Hello,

We make service equipment for hotels and sell it through dealers, who also install and repair it. Many hotels have one person on the desk at night, who can't leave to take a meal or a toothbrush upstairs. We need a delivery robot: staff load it, it takes the lift, opens at the guest's door and returns to its charger. We expect to sell 2,000 a year.

It carries two orders for two guests, each locked away from the other: up to 10 kg each, and as big as a box of 270 x 210 x 290 mm. It drives at 1.2 m/s and works nine hours on a charge. It shares lifts with guests, so it may be 480 mm wide, 500 deep and 1,100 high at most, and 50 kg empty. Floors are carpet and tile, with ramps up to 8 degrees and steps up to 15 mm at lift doors. It must be quiet at night, and spilt drinks must stay in the compartment.

Parked on the level, it mustn't tip when somebody pushes its top with 40 N. Fully loaded, it must stop from full speed within 0.5 m on a level floor. A compartment opens within four seconds, and nothing that moves on it presses a hand with more than 75 N. A red stop button must work without software. If power fails, the robot stays put on a ramp with its compartments locked, yet staff can wheel it away.

Dealers must be able to change the battery, a drive motor or whatever closes a compartment with hand tools.

It will sell in the middle of the market: cost matters, but it stands in good lobbies and has to look right. We have machining, sheet metal, welding, printing, painting and assembly in house, and regular suppliers for castings, forgings, plastics, rubber, profiles, springs and electronics.

Regards,
Product manager

# The design

**Six wheels on a hotel floor**

I start with the weight. My budget for the empty robot is 38 kg, but adding up the pieces gives about 42.3, so I size for the heavier figure. With 20 kg of orders that is 62.3 kg, or 611 N. An 8 degree ramp then pulls with 611 x sin 8° = 85 N.

The robot must turn on the spot in a lift, so two driven wheels stand on the middle axis with castors at the corners. If all six wheels sit on one rigid chassis, a 15 mm step under the front castors lifts the drive wheels by 15 x 168 / 303 = 8 mm, and it stops there. Drive wheels on springs would reach down, but a spring presses no harder when the robot is full, and it loses force just when the wheel drops. So I pair each drive wheel with a front castor on a rocker, and fix the rear castors to the chassis. The tyres' load then grows with the payload. I estimate 215 N on both tyres together when full, so the ramp needs a friction of about 85 / 215 = 0.4, and more nose-down, where braking shifts load from the tyres to the front castors.

The rocker's pivot lies 79 mm ahead of the wheel axis, and the trailing castor touches the floor 135 mm ahead. At the foot of the steepest ramp the rocker tilts 8 degrees and the body follows by 2.5, so the pivot needs 5.5 degrees. Rubber stops end the swing at 6.

Rockers have a price: the body can nod about their pivots. I put the mass centre 5 mm ahead of the axis, so a push at the top tips the empty body at roughly 415 N x 0.074 / 0.99 = 31 N. The brief asks for 40. A spring-thrown solenoid bolt therefore shoots under each rocker's tail when the robot parks, brakes hard or loses power. Now it has to tip over its front castors: 415 x 0.130 / 0.99 = 54 N. A 2 mm gap lets the bolt move freely and costs 0.7 degrees of nod.

For the drive I compare geared motors with hub motors. Gears hum in a corridor and are one more thing to service. The ramp needs 85 N x 0.0825 m / 2 = 3.5 N m per wheel, and a bought 165 mm hub motor gives 5 N m without gears. Its 140 rpm makes 1.2 m/s. Each has a spring-applied 6 N m brake, together 145 N at the floor. A lever behind a slot in the base's rear shell releases both brakes by cable, so a dead robot can be rolled away.

**Two doors in one face**

Hinged doors would swing into the corridor. A drawer brings the order to the guest, but 10 kg pulled out in front uses about 98 N x 0.23 m = 23 N m of the 54 N m that keep the robot standing. Sliding doors stay within the outline, but there is no spare face to park them on. So each parks over the other: the lower door runs 18 mm behind the upper one and goes up, and the upper goes down. Both travel 280 mm to clear openings 225 mm high. Only one opens at a time.

Each door wraps round the front corners on two curved carriers, which pass through slots in the door frame and hold acetal sliders. The sliders run in channels of two extruded posts, so I need no bought rails. One belt at one edge would let the door rack, so a cross shaft pulls a belt at each edge. A worm gear motor turns the shaft through a friction clutch set to 0.22 N m. On a pulley of 6.37 mm pitch radius that is 35 N. The heavier door weighs about 13 N, so a hand under a descending door feels up to 48 N, whatever the controller does. Worm and clutch hold the door up without power, and a spring-thrown bolt locks it when shut.

The door frame's openings start 28 mm above the liners' floors. That kerb, with foam tape between liner and frame, keeps spills and cargo in.

**Frame, skin and wiring**

The chassis is one 4 mm steel sheet, laser cut and bent: low in the middle for the battery, raised in front between the castors, where the wheel driver sits on it, and at the rear over the castors, where the computer does. Steel is welcome there, since weight at the floor steadies the robot. Above it, deck and cabin floor are 4 mm aluminium, shelves and roof 2 mm. Rockers and pivot posts are milled from 6061 bar, because they carry bores and seats that set the wheels' direction. Two dowels, 25.6 mm apart, turn each pivot post true on the chassis.

At 2,000 a year the skin can carry its moulds. Thermoformed panels would give the look, but every boss, rib and screw well would have to be glued on. I use 3 mm ABS, and PC-ABS for the doors and the base, which get knocked. Walls draw by about 1.2 degrees. The door frame and the rear shell take one pair of screws in round holes and the others in slots, so that they can grow and shrink on the metal frame. The side shells have only the 0.5 mm of play in their screw holes. About 15 °C of warming uses that up over the 583 mm between their outer screws, so the outer holes must become slots too.

The lidar stands on the deck and scans 231 mm above the floor, through a slit between base and cabin. Something must carry the cabin across that slit, so four spacers stand inside two side pillars, which cost part of the view. A depth camera in the slit's mouth watches for stairs and table edges, and a contact strip stops the robot at a touch.

The stop button has two contacts. One carries the current of both stop relays' coils, the brakes and the rocker bolts; the other disables the wheel driver. No software is involved. The battery holds 25.2 V x 16.5 Ah = 416 Wh. One trunk of cables climbs the right post. No wire moves with a door, and the wheel leads have a loop for the rockers.

Assembly goes upward: chassis, rockers built on the bench, electronics, deck, battery from below, front base shell, then the cabin as a unit on its spacers, doors, cap, liners and the other shells. For service, the cabin's rear and side shells come off to reach a door's screws. A wheel motor hangs on two screws from below, and its leads unplug behind the front base shell. The chassis' opening is 157 mm long and the tyre 165, so the wheel can't drop right through: with both base shells off it drops 13 mm, clear of the rocker, and comes out sideways.

**Against the brief**

- Size: met, 418 x 445 x 989 mm over the contact strip and charging bars, where 480 x 500 x 1,100 are allowed.
- Empty mass: met by adding up, about 42 kg of the 50 allowed; to be weighed.
- Orders: met. Each compartment has its own door and lock. The openings are 309 x 225 mm and the liners 328 deep. The 10 kg is to be tested.
- Speed: met, 1.2 m/s.
- Nine hours: 416 Wh / 36 W = 11.6 h, with a new pack and an estimated draw. A pack of 328 Wh would last 9.1 h new and miss it once aged. To last until 80% is left takes 36 x 9 / 0.8 = 405 Wh, so I use 35 strong cells of 3.3 Ah, as the bay has no room for a bigger case. That leaves 9.2 h at 80%. To be tested.
- Ramps: missed on the way down. Torque and brakes suffice on tile; on carpet the rated torque leaves 121 - 85 = 36 N for rolling drag, which has to be measured. Grip is to be tested. With both loads well forward the body could nod on the way down, and bolts shot against that would lift the braked tyres at the ramp's foot. So it goes down tail first, bolts drawn; to be tested with both loads well back, where the tyres bear least. For that it needs a contact strip behind too. How the strip's two wires reach the base board has to be worked out, as the rear shell's plug has no free pin, and so has a charger that clears the strip.
- 15 mm steps: to be tested. I estimate a friction of 0.45 with a run-up and 0.7 at a crawl. The tyres give about 0.6, so it takes a run-up at every step, and in a lift it waits far enough from the door for one, as guests may stand behind it. With the bolts shot, the tyres lose their load for a moment on a sill or at a ramp's foot. If power fails just above the foot, the robot could roll on there, so a way to keep the tyres loaded there has to be worked out.
- 40 N push: met by calculation, 54 N.
- Stopping: 215 N x 0.6 / 62 kg = 2.1 m/s², so 0.35 m, and a little more because braking takes load off the tyres. That leaves less than 0.15 m, so braking must begin within about 0.1 s. To be tested, and longer on wet tile, for which I must set a lower speed.
- Doors: met by calculation, 280 mm at 105 mm/s in 2.7 s of the 4 allowed, and 48 N of 75.
- Stop button: met for working without software, missed for reach. It sits only 154 mm up, because the doors take the face above it; a standing adult must stoop. A second one must go on the cap, wired in series; it adds a little height. Its place among the aerials and the screen's cable loops has to be worked out, and the way of its wires down to the base board.
- Power failure: met for shut doors, whose locks work by spring, and for wheeling it away, by the release lever. A door caught open stays open, so there it is missed. Capacitors on the door board must hold its bolt back and shut it, their current running through a further contact of each stop button; they have yet to be sized. Brakes and rocker bolts work by spring too, but holding on the ramp depends on the same grip and is to be tested. Staff open a dead robot by plugging in its charger.
- Spills: met on the level at rest, up to about 2.7 litres. Nose-down on the steepest ramp the liquid reaches 28 / tan 8° = 199 mm back from the kerb, so 28 x 199 / 2 x 306 mm, or about 0.8 litres, stay in. A 14 mm kerb would keep in only 0.2; 28 mm still passes a 210 mm box. Going down tail first spares it that, but a hard stop at 2.1 m/s² tilts the liquid by 12 degrees, and then only about half a litre stays in, so for a bigger spill it is missed. Each liner needs a loose mat with cross ribs to hold more back, since ribs on its floor would catch in the mould; the mat isn't drawn yet. Sloshing in a hard stop is to be tested.
- Noise: to be tested.
- Service: met with hand tools for battery and doors, but the battery comes out downward, so the robot must be raised or laid down; a stand for its 42 kg has to be chosen. How a door's motor, belt and lock come out isn't shown, and I must work it out. Changing a wheel motor is to be tested, since the tyre passes the chassis with only about 1 mm at each end.
- Cost: not costed.
- Look: to be judged on a painted robot.

The model that follows doesn't have the side shells' slots, the liners' mats, the contact strip behind, the second stop button, the door board's capacitors or the stop buttons' further contacts yet. I won't release it without them and a tested way down the ramp.

design.py (build123d, millimetres) builds the pieces and their assembly, and ends with product, the parts list, where each made piece names the folder of its shop programs. Its other words: bodies: what moves as one, the first standing still; joins: how the copies of a body hold; joints: a tree, each at 0 in the pose drawn; after: joints that move first; holds_by: the pair that keeps a setting, or hand, or load; flexible: thin and springy; stops: copies that meet at the end of a range; couples: gears, screws, belts and cables; rolls: how it runs on the floor; cables: drawn only; order: each copy with the way it comes from, and how far; show: about six seconds of the product at work; along: threaded on before the wire is fixed; carries: the load of its use; yearly: how many are made in a year; spec: the ratings, loads, sizes and flows of such a product; drives: what moves each axis; tools: tool points with their payload; harnesses: wires and cables with their ends, holds and runs, cut to length. Part 1 of 4:

FILE: design.py
import math
from functools import cache

from build123d import *


# Hotel delivery robot. The doors look to -y; left is -x. Shells and frame plates share one datum, on the floor between the drive wheels.

# ---- Skin
HALF_W, HALF_D, CORNER = 205, 220, 75  # the plan
WALL, RIB, SEAM = 3, 1.7, 1
DRAFT = 1.2  # walls and bosses
PARTING_DRAFT = 4  # edges that a mould's parting follows along the pull
COVE = WALL / 2  # the radius inside, where two walls meet
BASE_Z, BASE_TOP, BASE_EDGE, BASE_FOOT_EDGE, BASE_LEAN = 33, 216, 5, 2, 1.5  # the base spreads toward its seam
LIP_X, LIP_Y, LIP_LEAN = 188, 213, 2.7  # the opening in a base shell's foot spreads as far as the lip's screws allow
SKIRT_H, SKIRT_W, SKIRT_IN = 8, 5, 2
BUMPER_T, BUMPER_H, BUMPER_END, BUMPER_LEAD_X = 5, 6, -130, 68  # the contact strip on the front skirt
PILLAR_FRONT, PILLAR_REAR, PILLAR_X, PILLAR_TOP, PILLAR_SLOPE = 92, 66, 128, 241, 7  # the pillars part the front lidar slit from the rear one
LIDAR_Y, LIDAR_WELL = -80, 104
STOP_Z, DISH_D, DISH_FLOOR_D, DISH_DEPTH = 154, 56, 48, 28  # the head lies 1 under the face: a palm presses it, a wall does not
STOP_HOLE = 16.2  # IEC 60947-5-1
LIGHT_Z0, LIGHT_Z1, LIGHT_X0, LIGHT_X1, LIGHT_D = 158, 178, 79, 201, 60
STRIP_X, STRIP_RISE, STRIP_W, STRIP_T, DIFFUSER_T = 96, 73, 12, 2, 2  # the LED strips
BACKING_X, BACKING_H, BACKING_R, BACKING_TURN, BACKING_TAIL = 105, 26, 67, 60, 8  # their carriers
SCOOP_Z, SCOOP_SLOPE, SCOOP_FADE, CREASE_ANGLE = 93, 2.2, 0.5, 36
SONAR_Z, SONAR_PITCH, SONAR_D = 199, 28, 14
SIDE_SONAR_Y, SIDE_SONAR_Z = -22, 261
VENT_Y, VENT_ZS, VENT_L, VENT_W = 116, (152, 164, 176), 50, 5
CABIN_Z, SILL_TOP, JAMB_Y = 243, 272, -129
JAMB_LIP_X, JAMB_LIP = 196, 2
SIDE_END = HALF_D - CORNER  # seam of side and rear shells
DOOR_STEP, DOOR_LIP_GAP = 18, 3  # the lower door lies behind the upper
LOWER_DOOR_Z = (274, 640)
UPPER_DOOR_Z = (566, 942)
DOOR_CORNER_Y, DOOR_BLEND, DOOR_EDGE = (-186, -157), 28, 1.5  # the upper door's corners fall to the side seam between these
DOOR_RUN_OUT = 3  # degrees: they run out a little off level, so that the mould's parting leans there
CAP_Z, RIM_Z, RIM_FALL, RIM_EDGE = 922, 971, 1.8, 4  # the rim falls toward the rear
HUMP_W, HUMP_D, HUMP_CORNER, HUMP_SLOPE, HUMP_BLEND, CREST_Y = 356, 392, 52, 38, 45, 16
SCREEN_W, SCREEN_D, SCREEN_Y, SCREEN_Z, SCREEN_TILT, GLASS_T = 264, 172, -74, 981, 4.3, 2
ACTIVE_W, ACTIVE_D = 217, 136
PANEL_W, PANEL_D = 232, 148
GLASS_EDGE, RECESS_COVE, LEDGE_T, LEDGE_SLOPE = 0.5, 1, 2.8, 18  # the glass' ground edge, and its seat in the cap
CHARGE_ZS, CHARGE_L, CHARGE_W, CHARGE_STUDS = (132, 164), 90, 14, 60
SOCKET_X, POWER_X, SOCKET_Z = 92, -92, 148
WELL_D, WELL_SLOT = 10, 6.5  # for the heads of sunk screws; a slot takes up the scatter of a long shell's shrinkage
WINDOW_Z, WINDOW_W, WINDOW_H = 848, 116, 44  # the camera sees from 9 degrees up to 49 down

# ---- Base
PLATE, SHEET = 4, 2  # stock thicknesses; each is also its inner bend radius
CHASSIS_Z, CHASSIS_HALF_W, CHASSIS_HALF_D, JOGGLE_Y = 36, 201, 205, 106
CHASSIS_BREAK = 0.3  # the chamfer on the cut edges of its underside
NOSE_Z, NOSE_X, RISER_X, TAIL_X, TAB_X, TAB_Z = 70, 76, 90, 198, 70, 116  # the chassis' raised ends
DECK_Z, DECK_HALF = 196, 196
WHEEL_D, WHEEL_W, TRACK = 165, 45, 330
AXLE_D, AXLE_FLATS, AXLE_END = 16, 13, 78
BRAKE_D, BRAKE_SPAN, HUB_LEAD_Z = 90, (24.5, 46.5), 40
LIFTER_Z, LIFTER_T, LIFTER_BORE, LIFTER_R, LUG_SPAN = 32, 2, 82, 57, (22, 30)  # each brake's hand release, and the lugs for its cable
RELEASE_Y, RELEASE_DROP, RELEASE_L, RELEASE_EYE, RELEASE_THROW = 160, 9, 59, 16, 36  # the lever that pulls both releases by 10
RELEASE_W, RELEASE_SCREWS, RELEASE_SLOT, BOWDEN_D, BOWDEN_WIRE = 60, 50, (76, 20), 5, 1.5
CASTOR_X, CASTOR_YS, CASTOR_W = 130, (-150, 153), 48
CASTOR_D, CASTOR_H, CASTOR_TRAIL, CASTOR_STEM, CASTOR_SWEEP = 75, 87, 15, 10, 58
SHOE_HEEL, SHOE_TOE, SHOE_SLOPE = 5, 17, 20  # a shoe between the twin wheels slides up a sill, and leaves them its last 5
# Each rocker pairs a drive wheel with a front castor, so grip grows with the load: with 20 kg the tyres bear 215 N.
# On free rockers the top-laden body nods at 1.8 m/s2, so a bolt shoots under each rocker's tail whenever the robot parks, stops hard or loses power.
PIVOT_Y, PIVOT_Z, SWING = -79, 94, 6  # degrees each way: a 15 mm sill, or the foot of an 8 degree ramp
PIVOT_D, PIVOT_L, PIVOT_THREAD, PIVOT_PLAY = 12, 40, 10, 0.1  # ISO 7379
BUSH_D, BUSH_L, BUSH_FLANGE_D, BUSH_T, BUSH_PRESS = 14, 12, 20, 1, 0.04
POST_X, POST_W, POST_D, POST_SCREWS = 72.5, 25, 30, 16  # pivot post
DOWEL_D, DOWEL_L, DOWEL_OUT, DOWEL_DEPTH, DOWEL_SPOTS = 4, 12, 3.8, 10, ((-8, -10), (8, 10))  # ISO 2338 m6 in H7: they set the wheels' toe
ROCKER_W, ROCKER_ENDS, TONGUE_Y, CAP_SCREWS, CLAMP_GAP, SEAT_W = 30, (-172, 95), -110, 30, 0.2, 16.1
AXLE_CAP_L, AXLE_CAP_T = 46, 10  # its screws are drawn to 6 N m
ARM_W, ARM_T, ARM_END, ARM_SCREWS = 44, 6, 15, 28  # castor arm
BUMP_Y, BUMP_D, BUMP_L, BUMP_HOLE, BUMP_POST_D, BUMP_TOP_D, BUMP_RUN = 45, 26, 22, 20, 12, 18, 102.5  # the rocker's rubber stops and their post
BOLT_W, BOLT_STROKE, BOLT_GAP, BOLT_OFF, BOLT_CASE, BOLT_L, BOLT_SCREWS = 10, 6, 2, 15, 26, 44, (8, 36)  # the gap leaves the rocker 0.7 degrees
COLUMN_X, COLUMN_Y, COLUMN_D = 183, 128, 12
SPACER_X, SPACER_YS, SPACER_D, SPIGOT_D, SPIGOT_H = 144, (-76, 50), 20, 10, 3
THREAD_DEPTH, DRILL_DEPTH, LEAD_IN = 14, 18, 0.5  # blind tapped holes
BATTERY_W, BATTERY_L, BATTERY_H, BATTERY_PLAY, BATTERY_LEAD_X = 110, 150, 75, 1, -30
FINGER_W, FINGER_D = 80, 16  # a notch at each end of the pack
PAD_T, PAD_FREE, HATCH_SCREW = 3.5, 5, (54, 85)
BRIDGE_SCREWS = [(x, y) for x in (-71, 71) for y in (-46, 46)]
BASE_BOARD, DOOR_BOARD, LIGHT_BOARD, BOARD_T, STANDOFF_L = (116, 160), (120, 70), (70, 34), 1.6, 10
BASE_BOARD_HOLES = [(x, y) for x in (-45, 45) for y in (-65, 0, 65)]
DOOR_BOARD_HOLES = [(x, y) for x in (-55, 0, 55) for y in (-30, 30)]
LIGHT_HOLES, LIGHT_HOLE_Y, LED_Y = 50, -12, 10
SONAR_HOLES, SONAR_CAN, SONAR_PLUG_X, SONAR_Y = 54, 12, 12, -207
DRIVER_Y, DRIVER_HOLES, COMPUTER_X, COMPUTER_Y, COMPUTER_HOLES = -145, (140, 40), -30, 153, (142, 50)
FAN_X, FAN_Y, FAN_Z, FAN_HOLES = -152, 148, 152, 50
FAN_FEET = [(FAN_X - 14, FAN_Y + y) for y in (-20, 20)]
SHELF_SCREW, LIP_SCREW, TAB_SCREW = (45, 196), (195, 92), (60, 106)  # base shells to chassis
TRUNK_X, TRUNK_Y, GROMMET_D = 172, 46, 25
FRONT_SLOT, REAR_SLOT, EYE_SLOT = (80, 42), (45, 98), (150, -6)  # for the leads of the base shells and of the front camera

CHASSIS_TOP, NOSE_TOP, TAIL_TOP, DECK_TOP = CHASSIS_Z + PLATE, NOSE_Z + PLATE, CASTOR_H + PLATE, DECK_Z + PLATE
POST_L, COLUMN_L = DECK_Z - CHASSIS_TOP, DECK_Z - TAIL_TOP
ROCKER_X = POST_X + POST_W / 2 + PIVOT_PLAY + BUSH_T + ROCKER_W / 2
PIVOT_SEAT = PIVOT_L - ROCKER_W - 2 * (BUSH_T + PIVOT_PLAY)
SEAT_Z, TONGUE_Z = (WHEEL_D + AXLE_FLATS) / 2, CASTOR_H + ARM_T
ROCKER_Z = SEAT_Z - AXLE_FLATS + CLAMP_GAP
BOLT_X, BOLT_Z, RISER_Y = ROCKER_X - ROCKER_W / 2 - 1, ROCKER_Z - BOLT_GAP - BOLT_W / 2, JOGGLE_Y - PLATE / 2
BATTERY_Z, BRIDGE_X = CHASSIS_Z + PAD_T, BATTERY_W / 2 + BATTERY_PLAY + SHEET
BRIDGE_Z = BATTERY_Z + BATTERY_H + PAD_T

# ---- Cabin
FLOOR_Z, ROOF_Z, SHELF_ZS = 244, 940, (287, 661)
FRAME_X, FRAME_REAR, SHELF_FRONT, SHELF_REAR, FLANGE, FLANGE_HOLE = 162, 160, -168, 158, 22, 14
SHELF_SCREW_YS, KEY_HOLE = (-119, -83, 147), 8.5
LINER_W, LINER_H, LINER_CORNER, LINER_REAR, STRAP_ZS, STRAP_SCREW_X, LAMP_Z = 310, 254, 20, 152, (50, 200), 100, 150
FASCIA, FASCIA_Z0, FASCIA_SCREW_X = (175, 184, 40), 264, 50  # half width, half depth and corner of the door frame
KERB, SEAL_T, SEAL_GAP = 28, 3, 2  # the frame keeps cargo and spills in the liners
UPRIGHT_X, UPRIGHT_SCREW_X, REAR_SCREW_ZS = 186, 174, (305, 607, 900)
POST_FLANGE_X, PORT_D, POST_PORTS, UPRIGHT_PORT = 191, 3.3, ((166.2, -130), (170.8, 15)), (179, 135)
SIDE_SCREW_X, SIDE_SCREW_ZS, SIDE_TAB_H, CATCH_D, CATCH_OFF = 194, (297, 540, 880), 24, 7, 3  # the side shells' fixings
CAP_BOSS = (186, 95)
SPINE_X, SPINE_Z, SPINE_FRONT_XS, SPINE_REAR_XS, DOOR_BOARD_X, DOOR_BOARD_Z = -18, (560, 655), (-6, 8), (-6, 110), 80, 599
BRACKET_Y, BRACKET_Z, BRACKET_SCREWS, CAMERA_TILT, CAMERA_DROP, CAMERA_HOLES = 180, 884, ((-152, 192), (152, 192)), 20, 19, 45
SPEAKER_X, SPEAKER_Z, SPEAKER_HOLES = 92, 912, 80
# The front camera looks out of the lidar slit from 48 degrees down to 70 up, so it sees the robot's whole height from 270 ahead.
EYE_Y, EYE_W, EYE_DROP, EYE_NOSE, EYE_TILT, EYE_HOLES = -202, 26, 12, 17.5, 12, 38
AERIAL_W, AERIAL_X, AERIAL_YS = 18, -100, (70, 110, 150)  # Wi-Fi, 4G and lift radio, under the cap
FLOOR_TOP = FLOOR_Z + PLATE
SPACER_L = FLOOR_Z - DECK_TOP
FASCIA_SCREW_ZS = (*(z - FLANGE_HOLE for z in SHELF_ZS), ROOF_Z + FLANGE_HOLE)

# ---- Door drives
TRAVEL, BAY_Z = 280, 607  # the motors lie in the bay between the compartments
WEB, RAIL_WALL, RAIL_MOUTH, SLIDER_PLAY = 4, 2, 12, 0.4
SLIDER_W, SLIDER_L, SLIDER_T, SLIDER_HOLES, SLIDER_END, SLIDER_BOSS = 20, 30, 3, 16, 20, 8.4
CARRIER_OFF, CARRIER_H, CARRIER_X, DOOR_BOSS_X, DOOR_BOSS_H = 13, 200, 95, 108, 8
GRIP_H, GRIP_Y, GRIP_SCREW_Y, GRIP_HOLES, GRIP_T = 18, (14, 30), 19, 9, 9
BELT_Y, BELT_X, BELT_W, BELT_PITCH, BELT_SPAN, TEETH = 32, 9.5, 6, 2, 330, 20  # GT2, from the rail's middle and its web
SHAFT_D, SHAFT_END, SHAFT_FLAT, FLAT_L, HUB_X, CLIP_D, CLIP_X, CLIP_GROOVE = 8, 21, 0.5, 10, 48.5, 6, 1.4, 0.75  # each clip is 0.4 off its bearing
SHAFT_PLAY, CLUTCH_X, OUTPUT_D, OUTPUT_SCREW_X, MOTOR_BUSH_HOLE = 0.01, 17, 12, 22, 10  # the shaft is 8 g6
BEARING_SEAT, BUFFER_D, SENSOR_Y, SENSOR_HOLES = 15.99, 10, -18, (7, 16)  # the seat is 16 M7
SLOT_W, SLOT_NUT_L, SLACKEN, TIGHTEN = 6, 10, 5, 3  # an idler's travel; the belt needs 4.1 to pass the pulley's hub
LOCK_PIN, LOCK_HOLE, LOCK_STROKE, LOCK_GAP, LOCK_SCREWS = 5, 5.5, 4, 1, 24
PITCH_R = TEETH * BELT_PITCH / (2 * math.pi)


class Track:
    """One door's way on the posts: its web's outer face, its rail's middle, the way it opens and how far it lies behind the skin."""

    def __init__(self, name, x, y, way, inset):
        self.name, self.x, self.y, self.way, self.inset = name, x, y, way, inset
        self.belt_y = y + BELT_Y
        self.shaft_z = BAY_Z - way * 20
        self.idler_z = self.shaft_z + way * BELT_SPAN
        self.slot_z = self.idler_z + way * (TIGHTEN - SLACKEN) / 2
        self.lead = BAY_Z + way * GRIP_H / 2  # the carrier's leading and trailing edges, door shut
        self.tail = self.lead - way * CARRIER_H
        self.z0, self.z1 = sorted((self.lead, self.tail))
        self.slider_zs = (self.z0 + SLIDER_END, self.z1 - SLIDER_END)
        self.boss_zs = (self.slider_zs[0], (self.z0 + self.z1) / 2, self.slider_zs[1])
        self.stop_zs = (self.tail, self.lead + way * TRAVEL)
        self.lock_z = self.lead + way * (SLIDER_L / 2 - SLIDER_END + LOCK_GAP + LOCK_PIN / 2)  # just ahead of the leading slider
        self.sensors = ((self.tail + way * 2, way), (self.stop_zs[1] - way * 2, -way))  # sensing spot, and the way to the bay
        self.front = -HALF_D + inset + WALL + DOOR_BOSS_H


LOWER = Track("lower", FRAME_X + WEB, -101, 1, DOOR_STEP)
UPPER = Track("upper", LOWER.x + CARRIER_OFF, -31, -1, 0)
TRACKS, SIDES = (LOWER, UPPER), (-1, 1)
CATCH_POINTS = [(UPPER.x, -48.5, 297), (UPPER.x, -48.5, 880), (POST_FLANGE_X, 26, 590)]

UP, DOWN, FRONT, REAR, RIGHT, LEFT = (0, 0, 1), (0, 0, -1), (0, -1, 0), (0, 1, 0), (1, 0, 0), (-1, 0, 0)
ON, UNDER = (Align.CENTER, Align.CENTER, Align.MIN), (Align.CENTER, Align.CENTER, Align.MAX)
CUT, KEEP = Mode.SUBTRACT, Mode.INTERSECT
ABOUT = Rot(0, 0, 180)


# ================================================================ Features

def tan(degrees):
    return math.tan(math.radians(degrees))


def aim(point, way, x_way=None):
    """A place whose z points along way."""
    return Plane(point, x_dir=x_way or (REAR if way[0] else RIGHT), z_dir=way).location


def corners(half_x, half_y):
    return [(sx * half_x, sy * half_y) for sx in SIDES for sy in SIDES]


def outline(points, radius=0):
    with BuildSketch() as sketch:
        with BuildLine():
            Polyline(*points, close=True)
        make_face()
        if radius:
            fillet(sketch.vertices(), radius)
    return sketch.sketch


def panel(x0, x1, y0, y1, radius=0):
    return outline([(x0, y0), (x1, y0), (x1, y1), (x0, y1)], radius)


def plan(half_w, half_d, corner, back, lean=0):
    """The front of a rounded square, cut off at y = back. Its sides spread by lean."""
    side = lambda y: half_w - corner + corner / math.cos(math.radians(lean)) + (y + half_d - corner) * tan(lean)
    with BuildSketch() as sketch:
        Polygon((-side(-half_d), -half_d), (side(-half_d), -half_d), (side(back), back), (-side(back), back), align=None)
        fillet(sketch.vertices().group_by(Axis.Y)[0], corner)
    return sketch.sketch


def skin(inset, back, lean=DRAFT, sizes=(HALF_W, HALF_D, CORNER)):
    return plan(*(size - inset for size in sizes), back, lean)


def bent(points, thickness, radius=None):
    """The section of a bent sheet, about its middle line."""
    middle = [Vector(point) for point in points]
    normals = [Vector(UP).cross(b - a).normalized() for a, b in zip(middle, middle[1:])]
    mitres = [(a + b) / (1 + a.dot(b)) for a, b in zip(normals[:1] + normals, normals + normals[-1:])]
    left, right = ([point + mitre * side * thickness / 2 for point, mitre in zip(middle, mitres)] for side in (1, -1))
    with BuildSketch() as sketch:
        add(outline(left + right[::-1]))
        for k in range(1, len(points) - 1):
            inner, outer = (left[k], right[k]) if normals[k - 1].cross(normals[k]).Z > 0 else (right[k], left[k])
            fillet(sketch.vertices().sort_by_distance(inner)[0], radius or thickness)
            fillet(sketch.vertices().sort_by_distance(outer)[0], (radius or thickness) + thickness)
    return sketch.sketch


def along_z(sketch, z0, z1, mode=Mode.ADD):
    extrude(Plane.XY.offset(z0) * sketch, z1 - z0, dir=UP, mode=mode)


def along_x(sketch, x0, x1, mode=Mode.ADD):
    """The sketch is drawn in y and z."""
    extrude(Plane.YZ.offset(x0) * sketch, x1 - x0, dir=RIGHT, mode=mode)


def along_y(sketch, y0, y1, mode=Mode.ADD):
    """The sketch is drawn in x and z."""
    extrude(Plane.XZ.offset(-y0) * sketch, y1 - y0, dir=REAR, mode=mode)


def turned(points, mode=Mode.ADD):
    """A profile in radius and z, revolved about z."""
    revolve((Plane.XZ * outline(points)).faces(), Axis.Z, mode=mode)


def holes(places, d, depth, mode=CUT):
    """Each place lies on the face and looks out of it."""
    with Locations(*places):
        Cylinder(d / 2, depth, align=UNDER, mode=mode)


def blind_holes(places, d, depth):
    holes(places, d, depth)
    with Locations(*(at * Pos(0, 0, -depth) for at in places)):
        Cone(0, d / 2, d / 2 / tan(59), align=UNDER, mode=CUT)


def blind_threads(places, d, core):
    holes(places, d, THREAD_DEPTH)
    blind_holes(places, core, DRILL_DEPTH)


def bosses(places, height, screw, bore_draft=DRAFT, d=None):
    """Cored bosses for thread-forming screws. Each place is a boss's top; its root lies 1 inside the wall."""
    r = d / 2 if d else screw
    with Locations(*places):
        Cone(r + (height + 1) * tan(DRAFT), r, height + 1, align=UNDER)
        Cone(0.4 * screw - (height + 0.5) * tan(bore_draft), 0.4 * screw, height + 0.5, align=UNDER, mode=CUT)


def wells(places, depth):
    """Cored wells for M4 screws. Each place lies under a well's floor and looks to the face, which is so deep away."""
    with Locations(*places):
        Cone(WELL_D / 2 + 2, WELL_D / 2 + 2 + depth * tan(DRAFT), depth - 1, align=ON)
    with Locations(*(at * Pos(0, 0, WALL) for at in places)):
        Cone(WELL_D / 2, WELL_D / 2 + depth * tan(DRAFT), depth, align=ON, mode=CUT)
    holes([at * Pos(0, 0, WALL) for at in places], 4.5, WALL)


def coves(body, points, radius=COVE):
    """Rounds the edge that lies nearest to each point."""
    fillet([body.edges().sort_by_distance(point)[0] for point in points], radius)


def wedge(first, second, mode=Mode.ADD):
    """A solid with flat faces between two like outlines in space."""
    rims = [(first[k - 1], first[k], second[k], second[k - 1]) for k in range(len(first))]
    add(Solid(Shell([Face(Wire.make_polygon(points)) for points in (first, second, *rims)])).fix(), mode=mode)


# ================================================================ Skin

def base_top(y):
    return BASE_TOP + (y + HALF_D) * tan(DRAFT)


def base_side(y):
    return HALF_W + (y + SIDE_END) * tan(BASE_LEAN)


def ledge_under(y):
    """Underside of the ledge by which the front shell hangs under the chassis."""
    return NOSE_Z - WALL + (y + HALF_D) * tan(DRAFT)


def light_corners(side, grow, z0, z1, x1):
    """A light bar from the front. Its inner end follows the crease."""
    x0 = lambda z: LIGHT_X0 - grow + (z - LIGHT_Z0) * tan(CREASE_ANGLE)
    return [(side * x0(z0), z0), (side * x1, z0), (side * x1, z1), (side * x0(z1), z1)]


def light_prism(side, grow, z0, z1, x1, lean=DRAFT, mode=Mode.ADD):
    """Its ends draw toward the front, the outer one by that lean."""
    section = lambda y, less: [(x, y, z) for x, z in light_corners(side, grow - less, z0, z1, x1 + (LIGHT_D - HALF_D - y) * tan(lean))]
    wedge(section(-HALF_D - 1, 0), section(-SIDE_END - 5, CORNER * tan(DRAFT)), mode)


@cache
def scooped(inset):
    """The base's plan, leaning back from the foot of the scoops, and a little wider so that they fade out round the corners."""
    with BuildPart() as body:
        foot = Pos(0, -SIDE_END, SCOOP_Z) * Rot(-SCOOP_SLOPE, 0, 0) * Pos(0, SIDE_END, -20)
        extrude(foot * skin(inset, -100, BASE_LEAN, (HALF_W + SCOOP_FADE, HALF_D, CORNER)), 125, dir=Plane(foot).z_dir)
    return body.part


def scoops(inset, grow, x1):
    with BuildPart() as body:
        for side in SIDES:
            light_prism(side, grow, SCOOP_Z - 5, LIGHT_Z1 + grow, x1)
        add(scooped(inset), mode=CUT)
    return body.part


def pillar_section(side, pillar, inset, y):
    """Across a pillar of that length. Its top lies along the mould's pull."""
    z0, z1 = BASE_TOP - 4 - inset, PILLAR_TOP + inset + y * tan(DRAFT / 2)
    inner = side * (PILLAR_X + inset - (y + pillar) * tan(DRAFT))
    outer = lambda z: side * (base_side(y) - inset - 0.4 - (z - BASE_TOP + 4) * tan(PILLAR_SLOPE))
    return [(inner, y, z0), (outer(z0), y, z0), (outer(z1), y, z1), (inner, y, z1)]


def base_body(inset, pillar, scoop):
    """Half of the base as a solid; with an inset, the room inside it."""
    back = inset - SEAM / 2
    with BuildPart() as body:
        along_z(skin(inset, back, BASE_LEAN), BASE_Z + inset, CABIN_Z)
        split(bisect_by=Plane((0, 0, base_top(0) - inset), z_dir=(0, -tan(DRAFT), 1)), keep=Keep.BOTTOM)
        fillet(body.faces().sort_by(Axis.Z)[-1].edges().sort_by(Axis.Y)[:-1], BASE_EDGE - inset)
        fillet(body.faces().sort_by(Axis.Z)[0].edges().sort_by(Axis.Y)[:-1], COVE if inset else BASE_FOOT_EDGE)
        for side in SIDES:
            wedge(*(pillar_section(side, pillar, inset, y) for y in (inset - pillar, back)))
        if scoop:
            add(scoop, mode=CUT)
    return body.part


def base_half(pillar, outer_scoop=None, inner_scoop=None):
    """What the two base shells share."""
    with BuildPart() as shell:
        add(base_body(0, pillar, outer_scoop))
        add(base_body(WALL, pillar, inner_scoop), mode=CUT)
        along_z(plan(LIP_X, LIP_Y, CASTOR_SWEEP, 5, LIP_LEAN), BASE_Z - 1, BASE_Z + WALL + 1, CUT)  # clears the wheel and the swing of the castors
        high = PILLAR_TOP - 10
        coves(shell, [(side * x, WALL - pillar, high) for side in SIDES for x in (PILLAR_X + WALL, HALF_W - 5)])  # inside the pillars
        coves(shell, [(side * PILLAR_X, -pillar, high) for side in SIDES], COVE + WALL)
        coves(shell, [(side * (PILLAR_X + 20), -pillar, base_top(-pillar)) for side in SIDES])  # round their feet
        root = 1 - HALF_D
        stop = -DECK_HALF - 0.2
        rib = [(root + 1, DECK_Z - 7), (stop, DECK_Z - 4), (stop, DECK_TOP + 0.2), (-150, base_top(-150) - 2), (root + 3, BASE_TOP - 2), (root + 1, BASE_TOP - 4)]
        for x in (-110, -66, 66, 110):  # these bear on the deck's edge
            wedge(*([(x + face * (RIB / 2 + 0.3 - (y - root) * tan(DRAFT / 2)), y, z) for y, z in rib] for face in SIDES))
    return shell.part


BASE_SHELL_SCREWS = [aim((side * x, -y, z), DOWN) for (x, y), z in ((SHELF_SCREW, ledge_under(-SHELF_SCREW[1] - 3)), (LIP_SCREW, BASE_Z)) for side in SIDES]
TAB_WELLS = [aim((side * TAB_SCREW[0], -CHASSIS_HALF_D, TAB_SCREW[1]), FRONT) for side in SIDES]  # the rear shell comes off with the robot standing
LIGHT_SCREWS = [aim((side * LIGHT_HOLES / 2, LIGHT_HOLE_Y, 0), DOWN) for side in SIDES]  # on a light board's back
STOP = aim((0, DISH_DEPTH - HALF_D, STOP_Z), FRONT)
STUD_HOLES = [aim((side * CHARGE_STUDS / 2, -HALF_D, z), FRONT) for side in SIDES for z in CHARGE_ZS]  # for the charging bars


@cache
def base_front_moulding():
    with BuildPart() as shell:
        add(base_half(PILLAR_FRONT, scoops(0, 1, HALF_W + 1), scoops(WALL, 8, 199)))
        wedge(*([(-x, y, ledge_under(y)), (x, y, ledge_under(y)), (x, y, NOSE_Z), (-x, y, NOSE_Z)] for x, y in ((62, 1 - HALF_D), (56, 9 - SHELF_SCREW[1]))))  # ledge
        coves(shell, [(0, WALL - HALF_D, z) for z in (NOSE_Z - WALL, NOSE_Z)])
        well = plan(LIDAR_WELL / 2, LIDAR_WELL / 2 - LIDAR_Y, LIDAR_WELL / 2 - 2, 5, PARTING_DRAFT)
        along_z(well, DECK_TOP, CABIN_Z, CUT)
        for side in SIDES:
            light_prism(side, 0, LIGHT_Z0, LIGHT_Z1, LIGHT_X1 + 0.2, PARTING_DRAFT, CUT)  # with room for the stub of the diffuser's gate
        with Locations(STOP * Pos(0, 0, -WALL)):
            Cone(DISH_FLOOR_D / 2 + 2.2, DISH_D / 2 + 2.5, DISH_DEPTH + WALL - 1, align=ON)
        coves(shell, [(0, WALL - HALF_D, STOP_Z - DISH_D / 2)])
        with Locations(STOP):
            Cone(DISH_FLOOR_D / 2, DISH_D / 2, DISH_DEPTH, align=ON, mode=CUT)
        fillet(shell.edges(Select.LAST).filter_by(GeomType.CIRCLE).sort_by(SortBy.RADIUS)[-1], 1.5)
        coves(shell, [(STOP * Pos(0, DISH_FLOOR_D / 2)).position])
        holes([aim((side * SONAR_PITCH / 2, -HALF_D, SONAR_Z), FRONT) for side in SIDES], SONAR_D + 1, WALL)
        bosses([aim((side * SONAR_HOLES / 2, SONAR_Y, SONAR_Z), REAR) for side in SIDES], SONAR_Y + HALF_D - WALL, 2.9)
    return shell.part


@cache
def make_base_front_shell():
    with BuildPart() as shell:
        add(base_front_moulding())
        holes([STOP], STOP_HOLE, WALL)
        holes([at * Pos(0, 0, 1) for at in BASE_SHELL_SCREWS], 4.5, WALL + 2)
    return shell.part


@cache
def base_rear_moulding():
    """It is drawn like the front shell and fitted turned round. Its rear face is"""
    with BuildPart() as shell:
        add(base_half(PILLAR_REAR))
        holes([aim((-SOCKET_X, -HALF_D, SOCKET_Z), FRONT)], 12.2, WALL)
        holes([aim((-POWER_X, -HALF_D, SOCKET_Z), FRONT)], 19.3, WALL)
        with BuildSketch(Plane.XZ.offset(HALF_D)):  # a finger reaches the release lever here
            with Locations((0, DECK_Z - RELEASE_DROP)):
                RectangleRounded(*RELEASE_SLOT, 6)
        extrude(amount=-WALL, mode=CUT)
        wells(TAB_WELLS, HALF_D - CHASSIS_HALF_D)
    return shell.part


def vent_slots():
    with BuildSketch() as sketch:
        with Locations(*((-VENT_Y, z) for z in VENT_ZS)):
            SlotOverall(VENT_L, VENT_W)
    return sketch.sketch


@cache
def make_base_rear_shell():
    with BuildPart() as shell:
        add(base_rear_moulding())
        holes(STUD_HOLES, 4.5, WALL)
        along_x(vent_slots(), -HALF_W - 10, HALF_W + 10, CUT)
    return shell.part


@cache
def make_skirt():
    with BuildPart() as skirt:
        along_z(skin(SKIRT_IN, -SEAM / 2, BASE_LEAN), -SKIRT_H, 0)
        fillet(skirt.faces().sort_by(Axis.Z)[0].edges().sort_by(Axis.Y)[:-1], 1.5)
        along_z(skin(SKIRT_IN + SKIRT_W, 1, BASE_LEAN), -SKIRT_H, 0, CUT)
        along_y(outline([(BUMPER_LEAD_X + x, z) for x, z in ((-3.5, 0), (-3, -5), (3, -5), (3.5, 0))]), -HALF_D, -SIDE_END, CUT)  # for the contact strip's lead
    return skirt.part


def light_layer(inset, grow, x1):
    section = lambda y, less: [(x, y, z) for x, z in light_corners(1, 1.25 * (grow - less), LIGHT_Z0 - grow + less, LIGHT_Z1 + grow - less, x1 - less)]
    with BuildPart() as body:
        wedge(section(-HALF_D, LIGHT_D * tan(DRAFT / 2)), section(LIGHT_D - HALF_D, 0))
        add(scooped(inset), mode=KEEP)
    return body.part


@cache
def make_right_diffuser():
    with BuildPart() as diffuser:
        add(light_layer(0, -0.15, LIGHT_X1 - 0.2))
        add(light_layer(WALL + 0.05, 4, 194))  # glue flange
        add(scooped(WALL + 2), mode=CUT)
        add(light_layer(DIFFUSER_T, -2.2, 198), mode=CUT)
    return diffuser.part


def mirrored(part):
    with BuildPart() as other:
        add(mirror(part, Plane.YZ, mode=Mode.PRIVATE))
    return other.part


@cache
def make_left_diffuser():
    return mirrored(make_right_diffuser())


LIGHT_BAND = Pos(0, -SIDE_END, SCOOP_Z) * Rot(-SCOOP_SLOPE, 0, 0) * Pos(0, SIDE_END, STRIP_RISE)  # it leans with the scoops
BACKING_Y = WALL + DIFFUSER_T + SHEET - HALF_D


def light_band(x0, out, thickness):
    """The section of a band round the right front corner, so far outside the light carrier's back."""
    y, leg = BACKING_Y - out - thickness / 2, (BACKING_R + out + thickness / 2) * tan(BACKING_TURN / 2)
    knee = Vector(HALF_W + SCOOP_FADE - CORNER + leg, y)
    return bent([(x0, y), knee, knee + Vector(leg + BACKING_TAIL, 0).rotate(Axis.Z, BACKING_TURN)], thickness, BACKING_R + out)


@cache
def make_light_carrier():  # taped to a diffuser's flange, it faces the LED strip outward and cools it
    with BuildPart() as carrier:
        along_z(light_band(BACKING_X, 0, SHEET), -BACKING_H / 2, BACKING_H / 2)
    return carrier.part


SILL_BOSSES = [(side * x, y) for side in SIDES for x, y in ((60, -202), (172, -187))]


def sill_body(inset):
    with BuildPart() as body:
        extrude(Plane.XY.offset(CABIN_Z) * skin(inset, 0, 0), SILL_TOP - CABIN_Z - inset, taper=DRAFT)
        fillet(body.faces().sort_by(Axis.Z)[-1].edges().sort_by(Axis.Y)[:-1], RIM_EDGE - inset)
    return body.part


@cache
def make_sill():
    with BuildPart() as sill:
        add(sill_body(0))
        add(sill_body(WALL), mode=CUT)
        split(bisect_by=Plane((0, JAMB_Y - JAMB_LIP - SEAM / 2, 0), z_dir=REAR), keep=Keep.BOTTOM)
        along_z(skin(-0.5, 0, sizes=FASCIA), CABIN_Z, SILL_TOP, CUT)
        bosses([aim((x, y, FLOOR_TOP), DOWN) for x, y in SILL_BOSSES], SILL_TOP - WALL - FLOOR_TOP, 3.5, DRAFT / 2)
    return sill.part


def door_room(track, z0, z1):
    """The hollow of a door, between its top and bottom lips."""
    with BuildPart() as room:
        along_z(skin(track.inset + WALL, JAMB_Y), z0, z1)
        front = track.inset - HALF_D
        along_x(outline([(front, z0 + 2.5), (JAMB_Y, z0 + 2.5), (JAMB_Y, z1 - WALL + (JAMB_Y - front) * tan(DRAFT)), (front, z1 - WALL)]), -HALF_W, HALF_W, KEEP)
        coves(room, [(0, front + WALL, z) for z in (z0, z1)])
    return room.part


def door(track, z0, z1, back, lip, above):
    """Its ribs are flush with its lips, so that nothing hooks under the cargo."""
    with BuildPart() as leaf:
        along_z(skin(track.inset, back), z0, z1 + WALL)
        along_x(above, -HALF_W - 1, HALF_W + 1, CUT)
        face = leaf.faces().filter_by(lambda face: abs(face.normal_at().Z) < 0.001 and face.normal_at().Y < 0)
        fillet([edge for edge in face.edges() if abs((edge % 0.5).Z) < 0.99], DOOR_EDGE)
        add(door_room(track, z0, z1), mode=CUT)
        along_z(lip, z0, z1 + WALL, CUT)
        bosses([aim((side * DOOR_BOSS_X, track.front, z), REAR) for side in SIDES for z in track.boss_zs], DOOR_BOSS_H, 3.5)
        root, tip = track.front - DOOR_BOSS_H - 0.5, lip.vertices().sort_by(Axis.Y)[0].Y
        for x in (-75, -25, 25, 75):  # ribs
            along_z(outline([(x - RIB / 2, root), (x + RIB / 2, root), (x + 0.6, tip), (x - 0.6, tip)]), z0 + 1, z1 - 1)
    return leaf.part


def top_seam(lift, to, fall=0):
    """From the side: what lies between the seam under the cap and the height to. Behind the door's corner it falls by so many degrees."""
    high, low, end = UPPER_DOOR_Z[1] + lift, CAP_Z - SEAM + lift, HALF_D + 1
    knees = [(DOOR_CORNER_Y[0] + lift / 2, high), (DOOR_CORNER_Y[1] + lift / 2, low)]
    with BuildSketch() as sketch:
        add(outline([(-end, high), *knees, (end, low - (end - knees[1][0]) * tan(fall)), (end, to), (-end, to)]))
        fillet([sketch.vertices().sort_by_distance(knee)[0] for knee in knees], DOOR_BLEND)
    return sketch.sketch


@cache
def make_upper_door():
    return door(UPPER, *UPPER_DOOR_Z, JAMB_Y - JAMB_LIP - 2, skin(DOOR_STEP - DOOR_LIP_GAP, JAMB_Y, PARTING_DRAFT), top_seam(0, RIM_Z, DOOR_RUN_OUT))


@cache
def make_lower_door():
    front, top = DOOR_STEP - HALF_D, LOWER_DOOR_Z[1]
    above = outline([*((y, top + (y - front) * tan(DRAFT)) for y in (-HALF_D, 0)), (0, RIM_Z), (-HALF_D, RIM_Z)])  # the top lip's draft
    return door(LOWER, *LOWER_DOOR_Z, JAMB_Y - 2, skin(-DOOR_LIP_GAP, JAMB_Y, PARTING_DRAFT, FASCIA), above)


FRAME_WELLS = [aim((side * FASCIA_SCREW_X, SHELF_FRONT, z), FRONT) for z in FASCIA_SCREW_ZS for side in SIDES]


@cache
def make_door_frame():
    """It frames the two openings behind the doors. Its jambs have the slots in which the door carriers run."""
    top, edge = ROOF_Z - 0.5, HALF_W - WALL - 1
    with BuildPart() as frame:
        along_z(skin(0, JAMB_Y + WALL, sizes=FASCIA), FASCIA_Z0, top)
        along_z(panel(-edge, edge, JAMB_Y, JAMB_Y + WALL), FASCIA_Z0, top)
        along_z(skin(WALL, 0, sizes=FASCIA), FASCIA_Z0, top, CUT)
        coves(frame, [(side * FASCIA[0], JAMB_Y, BAY_Z) for side in SIDES])
        coves(frame, [(side * (FASCIA[0] - WALL), JAMB_Y + WALL, BAY_Z) for side in SIDES], WALL)
        along_y(panel(-120, 120, top - 10, ROOF_Z + FLANGE, 4), -FASCIA[1], WALL - FASCIA[1])
        for z in SHELF_ZS:
            opening = panel(0.5 - LINER_W / 2, LINER_W / 2 - 0.5, z + WALL + KERB, z + WALL + LINER_H - 1, LINER_CORNER - 0.5)
            along_y(opening, -HALF_D, -150, CUT)
            fillet(frame.edges().sort_by_distance((0, -FASCIA[1], z + WALL + KERB))[0], 1)  # all round the opening, where hands pass
        for side in SIDES:
            x = LOWER.x + CARRIER_OFF
            along_y(panel(side * (x - 2), side * (x + SHEET + 2), LOWER.z0 - 2, LOWER.z1 + TRAVEL + 2, 1), JAMB_Y, JAMB_Y + WALL, CUT)
            x = UPPER.x + CARRIER_OFF
            along_y(panel(side * (x - 2), side * HALF_W, UPPER.z0 - TRAVEL - 2, UPPER.z1 + 2, 1), JAMB_Y, JAMB_Y + WALL, CUT)
        wells(FRAME_WELLS, SHELF_FRONT + FASCIA[1])
        with BuildSketch(Plane.XZ.offset(-SHELF_FRONT)):  # the top screws set its height under the roof; the others sit in upright slots
            with Locations(*((side * FASCIA_SCREW_X, z) for side in SIDES for z in FASCIA_SCREW_ZS[:-1])):
                SlotOverall(WELL_SLOT, 4.5, rotation=90)
        extrude(amount=WALL, mode=CUT)
    return frame.part


SIDE_TABS = [aim((SIDE_SCREW_X, SIDE_END, z), REAR) for z in SIDE_SCREW_ZS]


@cache
def side_moulding():
    inside, front, top = HALF_W - WALL, JAMB_Y - JAMB_LIP, CAP_Z - SEAM
    with BuildPart() as shell:
        with BuildSketch(Plane.XY.offset(CABIN_Z)) as section:
            Polygon((JAMB_LIP_X, front), (HALF_W, front + 0.15), (HALF_W, SIDE_END), (inside, SIDE_END), (inside, JAMB_Y - 0.05),
                    (JAMB_LIP_X, JAMB_Y - 0.05 - (inside - JAMB_LIP_X) * tan(PARTING_DRAFT)), align=None)
            fillet(section.vertices().group_by(Axis.X)[-1].sort_by(Axis.Y)[0], 3)
        extrude(amount=top - CABIN_Z)
        holes([aim((HALF_W, SIDE_SONAR_Y + k * SONAR_PITCH / 2, SIDE_SONAR_Z), RIGHT) for k in SIDES], SONAR_D + 1, WALL)
        for z in (340, 450, 570, 700, 810, 912):  # ribs
            wedge(*([(x, y0, z - t), (x, y1, z - t), (x, y1, z + t), (x, y0, z + t)] for x, y0, y1, t in ((inside + 0.5, -120, 136, RIB / 2), (inside - 4, -116, 132, 0.7))))
        for x, y, z in CATCH_POINTS:
            bosses([aim((x + CATCH_OFF, y, z), LEFT)], inside - x - CATCH_OFF, 3.5, DRAFT / 2)
        for z in SIDE_SCREW_ZS:  # tabs
            tab = lambda x, less: [(x, SIDE_END - WALL / 2 + u * (WALL / 2 - less), z + v * (SIDE_TAB_H / 2 - 20 * less)) for u, v in ((-1, -1), (1, -1), (1, 1), (-1, 1))]
            wedge(tab(inside, 0), tab(SIDE_SCREW_X - 6, 0.13))
    return shell.part


@cache
def make_right_side_shell():
    with BuildPart() as shell:
        add(side_moulding())
        holes(SIDE_TABS, 4.5, WALL)
    return shell.part


@cache
def make_left_side_shell():
    return mirrored(make_right_side_shell())


@cache
def make_rear_shell():
    """It is drawn looking forward and fitted turned round. Its face is"""
    screws = [aim((side * UPRIGHT_SCREW_X, -FRAME_REAR, z), FRONT) for side in SIDES for z in REAR_SCREW_ZS]
    back, top, deep = -SIDE_END - SEAM, CAP_Z - SEAM, HALF_D - FRAME_REAR
    with BuildPart() as shell:
        along_z(skin(0, 0), CABIN_Z, top)
        along_z(skin(WALL, 1), CABIN_Z, top, CUT)
        wells(screws, deep)
        with BuildSketch(Plane.XZ.offset(FRAME_REAR)):  # the middle screws set its height; the others sit in upright slots
            with Locations(*((side * UPRIGHT_SCREW_X, z) for side in SIDES for z in REAR_SCREW_ZS[::2])):
                SlotOverall(WELL_SLOT, 4.5, rotation=90)
        extrude(amount=WALL, mode=CUT)
        along_z(skin(0, 0), CABIN_Z, top, KEEP)
        split(bisect_by=Plane.XZ.offset(-back), keep=Keep.TOP)
        root = WALL - HALF_D - 0.5
        for x in (-120, -40, 40, 120):
            wedge(*([(x - t, y, z0), (x + t, y, z0), (x + t, y, z1), (x - t, y, z1)] for y, z0, z1, t in ((root, 260, 812, RIB / 2), (root + 6, 266, 806, 0.7))))
        with BuildSketch(Plane.XZ.offset(HALF_D)):
            with Locations((0, WINDOW_Z)):
                RectangleRounded(WINDOW_W, WINDOW_H, 10)
            with Locations(*((side * SPEAKER_X, SPEAKER_Z - 10) for side in SIDES)):
                with GridLocations(8, 0, 7, 1):
                    SlotOverall(22, 3, rotation=90)
        extrude(amount=-WALL, mode=CUT)
    return shell.part


@cache
def make_camera_window():
    with BuildPart() as window:
        with BuildSketch():
            RectangleRounded(WINDOW_W + 14, WINDOW_H + 14, 12)
        extrude(amount=SHEET)
    return window.part


SCREEN = Pos(0, SCREEN_Y, SCREEN_Z) * Rot(SCREEN_TILT, 0, 0)


def rim(y):
    return RIM_Z - (y + HALF_D) * tan(RIM_FALL)


def crest(inset):
    """From the side: the hump's rise under the screen, and its fall behind it."""
    slope = lambda y: (y, SCREEN_Z - inset + (y - SCREEN_Y) * tan(SCREEN_TILT))
    with BuildLine():
        rise = Line(slope(-205), slope(CREST_Y))
        fall = TangentArc(rise @ 1, (215, rim(215) + 2 - inset), tangent=rise % 1)
    return rise, fall


def under_cap(x, y, width):
    """The place of a flat strip of that width under the hump's fall. Its y points left."""
    fall = crest(WALL)[1].edge()
    centre, chord = fall.arc_center, math.sqrt(fall.radius ** 2 - (width / 2) ** 2)
    return Pos(x, centre.X, centre.Y) * Rot(-math.degrees(math.asin((y - centre.X) / fall.radius)), 0, 0) * aim((0, 0, chord), DOWN, FRONT)


def cap_body(inset):
    """The cap as a solid: a flat rim, and a hump with hollow flanks."""
    rise, fall = crest(inset)
    start, top = rise @ 0, Plane((0, 0, rim(0) - inset), x_dir=RIGHT, z_dir=(0, tan(RIM_FALL), 1))
    with BuildPart() as body:
        with BuildSketch(Plane.XY.offset(CAP_Z - SEAM)):
            RectangleRounded(2 * (HALF_W - inset), 2 * (HALF_D - inset), CORNER - inset)
        extrude(amount=RIM_Z + 2 * SEAM - CAP_Z, taper=0.7)
        split(bisect_by=top, keep=Keep.BOTTOM)
        fillet(body.faces().filter_by(top)[0].edges(), RIM_EDGE - inset)
        with BuildSketch(top):
            RectangleRounded(HUMP_W - 2 * inset / 3, HUMP_D - 2 * inset / 3, HUMP_CORNER - inset / 3)
        extrude(amount=32, taper=90 - HUMP_SLOPE)
        fillet(body.faces().filter_by(top).sort_by(Axis.Z)[0].inner_wires()[0].edges(), HUMP_BLEND - inset)
        with BuildSketch(Plane.YZ):
            with BuildLine():
                add([rise.edge(), fall.edge()])
                Polyline(fall @ 1, ((fall @ 1).X, RIM_Z + 50), (start.X, RIM_Z + 50), start)
            make_face()
        extrude(amount=HALF_W, both=True, mode=CUT)
        if inset:  # under the crease that runs round the crest
            crown = body.faces().sort_by_distance(SCREEN.position)[0]
            coves(crown, [(HALF_W, SCREEN_Y, SCREEN_Z)], WALL)
    return body.part


@cache
def make_cap():
    seat = lambda w, d, radius, depth: SCREEN * Pos(0, 0, -depth) * panel(-w / 2, w / 2, -d / 2, d / 2, radius)
    with BuildPart() as cap:
        add(cap_body(0))
        add(cap_body(WALL), mode=CUT)
        along_x(top_seam(SEAM, CAP_Z - 5), -HALF_W - 1, HALF_W + 1, CUT)
        extrude(seat(SCREEN_W + 2, SCREEN_D + 2, 4, GLASS_T + LEDGE_T), 2.5, taper=LEDGE_SLOPE - 90)  # the ledge for the screen's bezel runs out into the wall
        extrude(seat(SCREEN_W + 0.6, SCREEN_D + 0.8, 3.3, GLASS_T + 0.05), 5, dir=UP, mode=CUT)
        coves(cap, [(SCREEN * Pos(SCREEN_W / 2, 0, -GLASS_T)).position], RECESS_COVE)
        extrude(seat(PANEL_W + 4, PANEL_D + 4, 3, 6), 6, dir=UP, mode=CUT)
        for x, y in corners(*CAP_BOSS):
            bosses([aim((x, y, ROOF_Z + SHEET), DOWN)], round(rim(y)) - ROOF_Z - SHEET - 1.5, 4.2, DRAFT / 2)
    return cap.part

def liner_body(inset):
    """The floor is level; sides and ceiling draw in toward the rear."""
    front, rear = -FASCIA[1], LINER_REAR - inset
    ends = []
    for y in (front, rear):
        x, z = LINER_W / 2 + WALL - inset - (y - front) * tan(1), LINER_H + 2 * WALL - inset - (y - front) * tan(DRAFT)
        ends.append([(-x, y, inset), (x, y, inset), (x, y, z), (-x, y, z)])
    with BuildPart() as body:
        wedge(*ends)
        fillet(body.edges().sort_by(SortBy.LENGTH)[-4:], LINER_CORNER + WALL - inset)
        if inset:
            fillet(body.faces().sort_by(Axis.Y)[-1].edges(), 1.5)
    return body.part


@cache
def liner_moulding():  # 25 litres
    with BuildPart() as liner:
        add(liner_body(0))
        add(liner_body(WALL), mode=CUT)
        along_z(skin(WALL + SEAL_GAP, HALF_D, sizes=FASCIA), -1, LINER_H + 10, KEEP)
        bosses([aim((side * STRAP_SCREW_X, FRAME_REAR, z), REAR) for side in SIDES for z in STRAP_ZS], FRAME_REAR - LINER_REAR, 3.5)
    return liner.part


LAMP_HOLES, LAMP_HOLE_D = [(x, LINER_REAR, LAMP_Z) for x in (-20, 0, 20)], 16  # the middle one takes the sprue away


@cache
def make_liner():
    with BuildPart() as liner:
        add(liner_moulding())
        holes([aim(at, REAR) for at in LAMP_HOLES], LAMP_HOLE_D, WALL)
    return liner.part


LENS_H = 10


@cache
def make_lamp_lens():  # drawn in its light board's frame
    with BuildPart() as lens:
        along_z(panel(-39, 39, -20, 23, 4), BOARD_T + LENS_H - 2, BOARD_T + LENS_H)
        bosses([at * Pos(0, 0, -BOARD_T) for at in LIGHT_SCREWS], LENS_H - 2, 2.9)
    return lens.part


# ================================================================ Base frame and suspension

def through(points, d, z0, z1):
    holes([Pos(x, y, z1) for x, y in points], d, z1 - z0)


COLUMNS, BUMP_POSTS = ([(side * x, y) for side in SIDES] for x, y in ((COLUMN_X, COLUMN_Y), (ROCKER_X, BUMP_Y)))
CASTORS = [(side * CASTOR_X, y) for y in CASTOR_YS for side in SIDES]
POST_HOLES = [(side * POST_X, PIVOT_Y + k * POST_SCREWS / 2) for side in SIDES for k in SIDES]
DOWELS = [(side * POST_X + x, PIVOT_Y + y) for side in SIDES for x, y in DOWEL_SPOTS]
BOLTS = [aim((side * BOLT_X, RISER_Y, BOLT_Z), FRONT, (side, 0, 0)) for side in SIDES]  # on the chassis' rear riser; each shoots outward, along its x
BOLT_FEET = [at * Pos(-x, 0) for at in BOLTS for x in BOLT_SCREWS]
RELEASE_FEET = [(side * RELEASE_SCREWS / 2, RELEASE_Y) for side in SIDES]
SPACERS = [(side * SPACER_X, y) for side in SIDES for y in SPACER_YS]
DRIVER_SCREWS = [(x, DRIVER_Y + y) for x, y in corners(DRIVER_HOLES[0] / 2, DRIVER_HOLES[1] / 2)]
COMPUTER_SCREWS = [(COMPUTER_X + x, COMPUTER_Y + y) for x, y in corners(COMPUTER_HOLES[0] / 2, COMPUTER_HOLES[1] / 2)]
LIDAR_HOLES = corners(22, 22)
PORTS = [(side * x, y) for side in SIDES for x, y in (*POST_PORTS, UPRIGHT_PORT)]


def chassis_plan():
    low, high = JOGGLE_Y - 2 * PLATE, JOGGLE_Y + 2 * PLATE  # the wings end clear of the bends
    swung = CASTOR_YS[0] + (PIVOT_Z - CASTOR_D / 2) * tan(SWING)
    with BuildSketch() as sketch:
        add(panel(-CHASSIS_HALF_W, CHASSIS_HALF_W, -low, low, 4))
        with Locations(*((side * CASTOR_X, y) for side in SIDES for y in (swung, CASTOR_YS[1]))):
            Circle(CASTOR_SWEEP, mode=CUT)
        with GridLocations(TRACK + 30, 0, 2, 1):  # wells for the tyres, the brakes and the axle screws
            RectangleRounded(80, 157, 10, mode=CUT)
            RectangleRounded(128, 70, 5, mode=CUT)
            RectangleRounded(176, 48, 5, mode=CUT)
        RectangleRounded(BATTERY_W + 2 * BATTERY_PLAY, BATTERY_L + 2 * BATTERY_PLAY, 3, mode=CUT)  # the battery is drawn out downward by its ends
        RectangleRounded(FINGER_W, BATTERY_L + 2 * FINGER_D, 8, mode=CUT)
        add(panel(-NOSE_X, NOSE_X, -CHASSIS_HALF_D, 5 - low, 4))
        add(panel(-RISER_X, RISER_X, low - 1, high + 1))
        add(ABOUT * plan(TAIL_X, CHASSIS_HALF_D - 10, 50, -high))
        add(panel(-TAB_X, TAB_X, high, CHASSIS_HALF_D))
        with Locations((0, DRIVER_Y - 7), (COMPUTER_X, COMPUTER_Y)):  # the cases close these windows and shed heat through them
            RectangleRounded(112, 60, 10, mode=CUT)
    return sketch.sketch


@cache
def make_chassis():
    """Low in the middle for the battery, raised in front between the castors and at the rear over them"""
    nose, low, tail, back = NOSE_Z + PLATE / 2, CHASSIS_Z + PLATE / 2, CASTOR_H + PLATE / 2, CHASSIS_HALF_D - PLATE / 2
    with BuildPart() as chassis:
        section = bent([(-CHASSIS_HALF_D, nose), (-JOGGLE_Y, nose), (-JOGGLE_Y, low), (JOGGLE_Y, low), (JOGGLE_Y, tail), (back, tail), (back, TAB_Z)], PLATE)
        along_x(section, -CHASSIS_HALF_W, CHASSIS_HALF_W)
        along_z(chassis_plan(), 0, TAB_Z, KEEP)
        shell = [(at.position.X, at.position.Y) for at in BASE_SHELL_SCREWS]
        through(DRIVER_SCREWS + COMPUTER_SCREWS + BRIDGE_SCREWS + FAN_FEET + corners(*HATCH_SCREW) + shell, 4, CHASSIS_Z, TAIL_TOP)
        holes([ABOUT * at for at in TAB_WELLS], 4, PLATE)
        through(POST_HOLES + BUMP_POSTS + COLUMNS, 6.6, CHASSIS_Z, TAIL_TOP)
        through(DOWELS, DOWEL_D, CHASSIS_Z, CHASSIS_TOP)
        holes(BOLT_FEET, 5.5, PLATE)
        through(CASTORS[2:], CASTOR_STEM + 0.5, CASTOR_H, TAIL_TOP)
    return chassis.part


@cache
def make_deck():  # it roofs the base board
    with BuildPart() as deck:
        with BuildSketch():
            RectangleRounded(2 * DECK_HALF, 2 * DECK_HALF, 56)
            with Locations((TRUNK_X, TRUNK_Y + 16)):
                SlotOverall(60, 26, rotation=90, mode=CUT)
            with Locations((SONAR_PLUG_X, -DECK_HALF)):
                RectangleRounded(30, 64, 8, mode=CUT)
            with Locations(FRONT_SLOT, REAR_SLOT):
                RectangleRounded(16, 32, 4, mode=CUT)
        extrude(amount=PLATE)
        through(POST_HOLES + BUMP_POSTS + COLUMNS + SPACERS, 6.6, 0, PLATE)
        through([(x, LIDAR_Y + y) for x, y in LIDAR_HOLES], 3.4, 0, PLATE)
        through([(0, LIDAR_Y)], 26, 0, PLATE)
        through(RELEASE_FEET, 4.5, 0, PLATE)
    return deck.part


def tapped_ends(length, d, core):
    blind_threads([aim((0, 0, 0), DOWN), Pos(0, 0, length)], d, core)


@cache
def make_bump_post():
    r, big, c = BUMP_POST_D / 2, BUMP_TOP_D / 2, LEAD_IN
    with BuildPart() as post:
        turned([(0, 0), (r - c, 0), (r, c), (r, BUMP_RUN), (big, BUMP_RUN), (big, POST_L - c), (big - c, POST_L), (0, POST_L)])
        tapped_ends(POST_L, 6, 5)
    return post.part


POST_ENDS = [aim((0, k * POST_SCREWS / 2, z), way) for z, way in ((CHASSIS_TOP, DOWN), (DECK_Z, UP)) for k in SIDES]


@cache
def make_pivot_post():  # the pivot screw's shoulder sits in its bore, so the thread isn't bent
    face = aim((POST_W / 2, 0, PIVOT_Z), RIGHT)
    with BuildPart() as post:
        along_z(panel(-POST_W / 2, POST_W / 2, -POST_D / 2, POST_D / 2), CHASSIS_TOP, DECK_Z)
        holes([face], PIVOT_D, PIVOT_SEAT)
        chamfer(post.edges().filter_by(GeomType.CIRCLE).sort_by(Axis.X)[-1], LEAD_IN)
        holes([face], PIVOT_THREAD, POST_W)
        blind_threads(POST_ENDS, 6, 5)
        blind_holes([aim((x, y, CHASSIS_TOP), DOWN) for x, y in DOWEL_SPOTS], DOWEL_D, DOWEL_DEPTH)
    return post.part


@cache
def make_column():
    with BuildPart() as column:
        Cylinder(COLUMN_D / 2, COLUMN_L, align=ON)
        chamfer(column.edges().filter_by(GeomType.CIRCLE), LEAD_IN)
        tapped_ends(COLUMN_L, 6, 5)
    return column.part


@cache
def make_cabin_spacer():  # its spigot locates the cabin floor
    r, small, c, top = SPACER_D / 2, SPIGOT_D / 2, LEAD_IN, SPACER_L + SPIGOT_H
    with BuildPart() as spacer:
        turned([(0, 0), (r - c, 0), (r, c), (r, SPACER_L - c), (r - c, SPACER_L), (small, SPACER_L), (small, top - c), (small - c, top), (0, top)])
        tapped_ends(top, 6, 5)
    return spacer.part


@cache
def make_rocker():  # the axle, the castor arm and the bolt bear up into its underside
    half, top = ROCKER_W / 2, ROCKER_Z + ROCKER_W
    with BuildPart() as rocker:
        along_z(panel(-half, half, *ROCKER_ENDS), ROCKER_Z, top)
        holes([aim((half, PIVOT_Y, PIVOT_Z), RIGHT)], BUSH_D, ROCKER_W)
        chamfer(rocker.edges().filter_by(GeomType.CIRCLE), BUSH_T)
        along_x(panel(ROCKER_ENDS[0], TONGUE_Y, ROCKER_Z, TONGUE_Z), -half, half, CUT)
        along_x(panel(-SEAT_W / 2, SEAT_W / 2, ROCKER_Z, SEAT_Z), -half, half, CUT)
        blind_threads([aim((0, k * CAP_SCREWS / 2, ROCKER_Z), DOWN) for k in SIDES], 6, 5)
        through([(0, CASTOR_YS[0] + k * ARM_SCREWS / 2) for k in SIDES], 6, TONGUE_Z, top)
        through([(0, BUMP_Y)], BUMP_HOLE, ROCKER_Z, top)
    return rocker.part


ARM_HOLES = [(ROCKER_X - CASTOR_X, k * ARM_SCREWS / 2) for k in SIDES]


@cache
def make_castor_arm():
    with BuildPart() as arm:
        along_z(panel(ROCKER_X - ROCKER_W / 2 - CASTOR_X, ARM_END, -ARM_W / 2, ARM_W / 2, 6), 0, ARM_T)
        through([(0, 0)], CASTOR_STEM + 0.5, 0, ARM_T)
        through(ARM_HOLES, 6.6, 0, ARM_T)
    return arm.part


@cache
def make_axle_cap():
    with BuildPart() as cap:
        with BuildSketch():
            RectangleRounded(AXLE_CAP_L, ROCKER_W - 2, 2)
        extrude(amount=AXLE_CAP_T)
        through([(side * CAP_SCREWS / 2, 0) for side in SIDES], 6.6, 0, AXLE_CAP_T)
    return cap.part


@cache
def ring(bore, d, length):
    with BuildPart() as body:
        turned([(bore / 2, 0), (d / 2, 0), (d / 2, length), (bore / 2, length)])
    return body.part
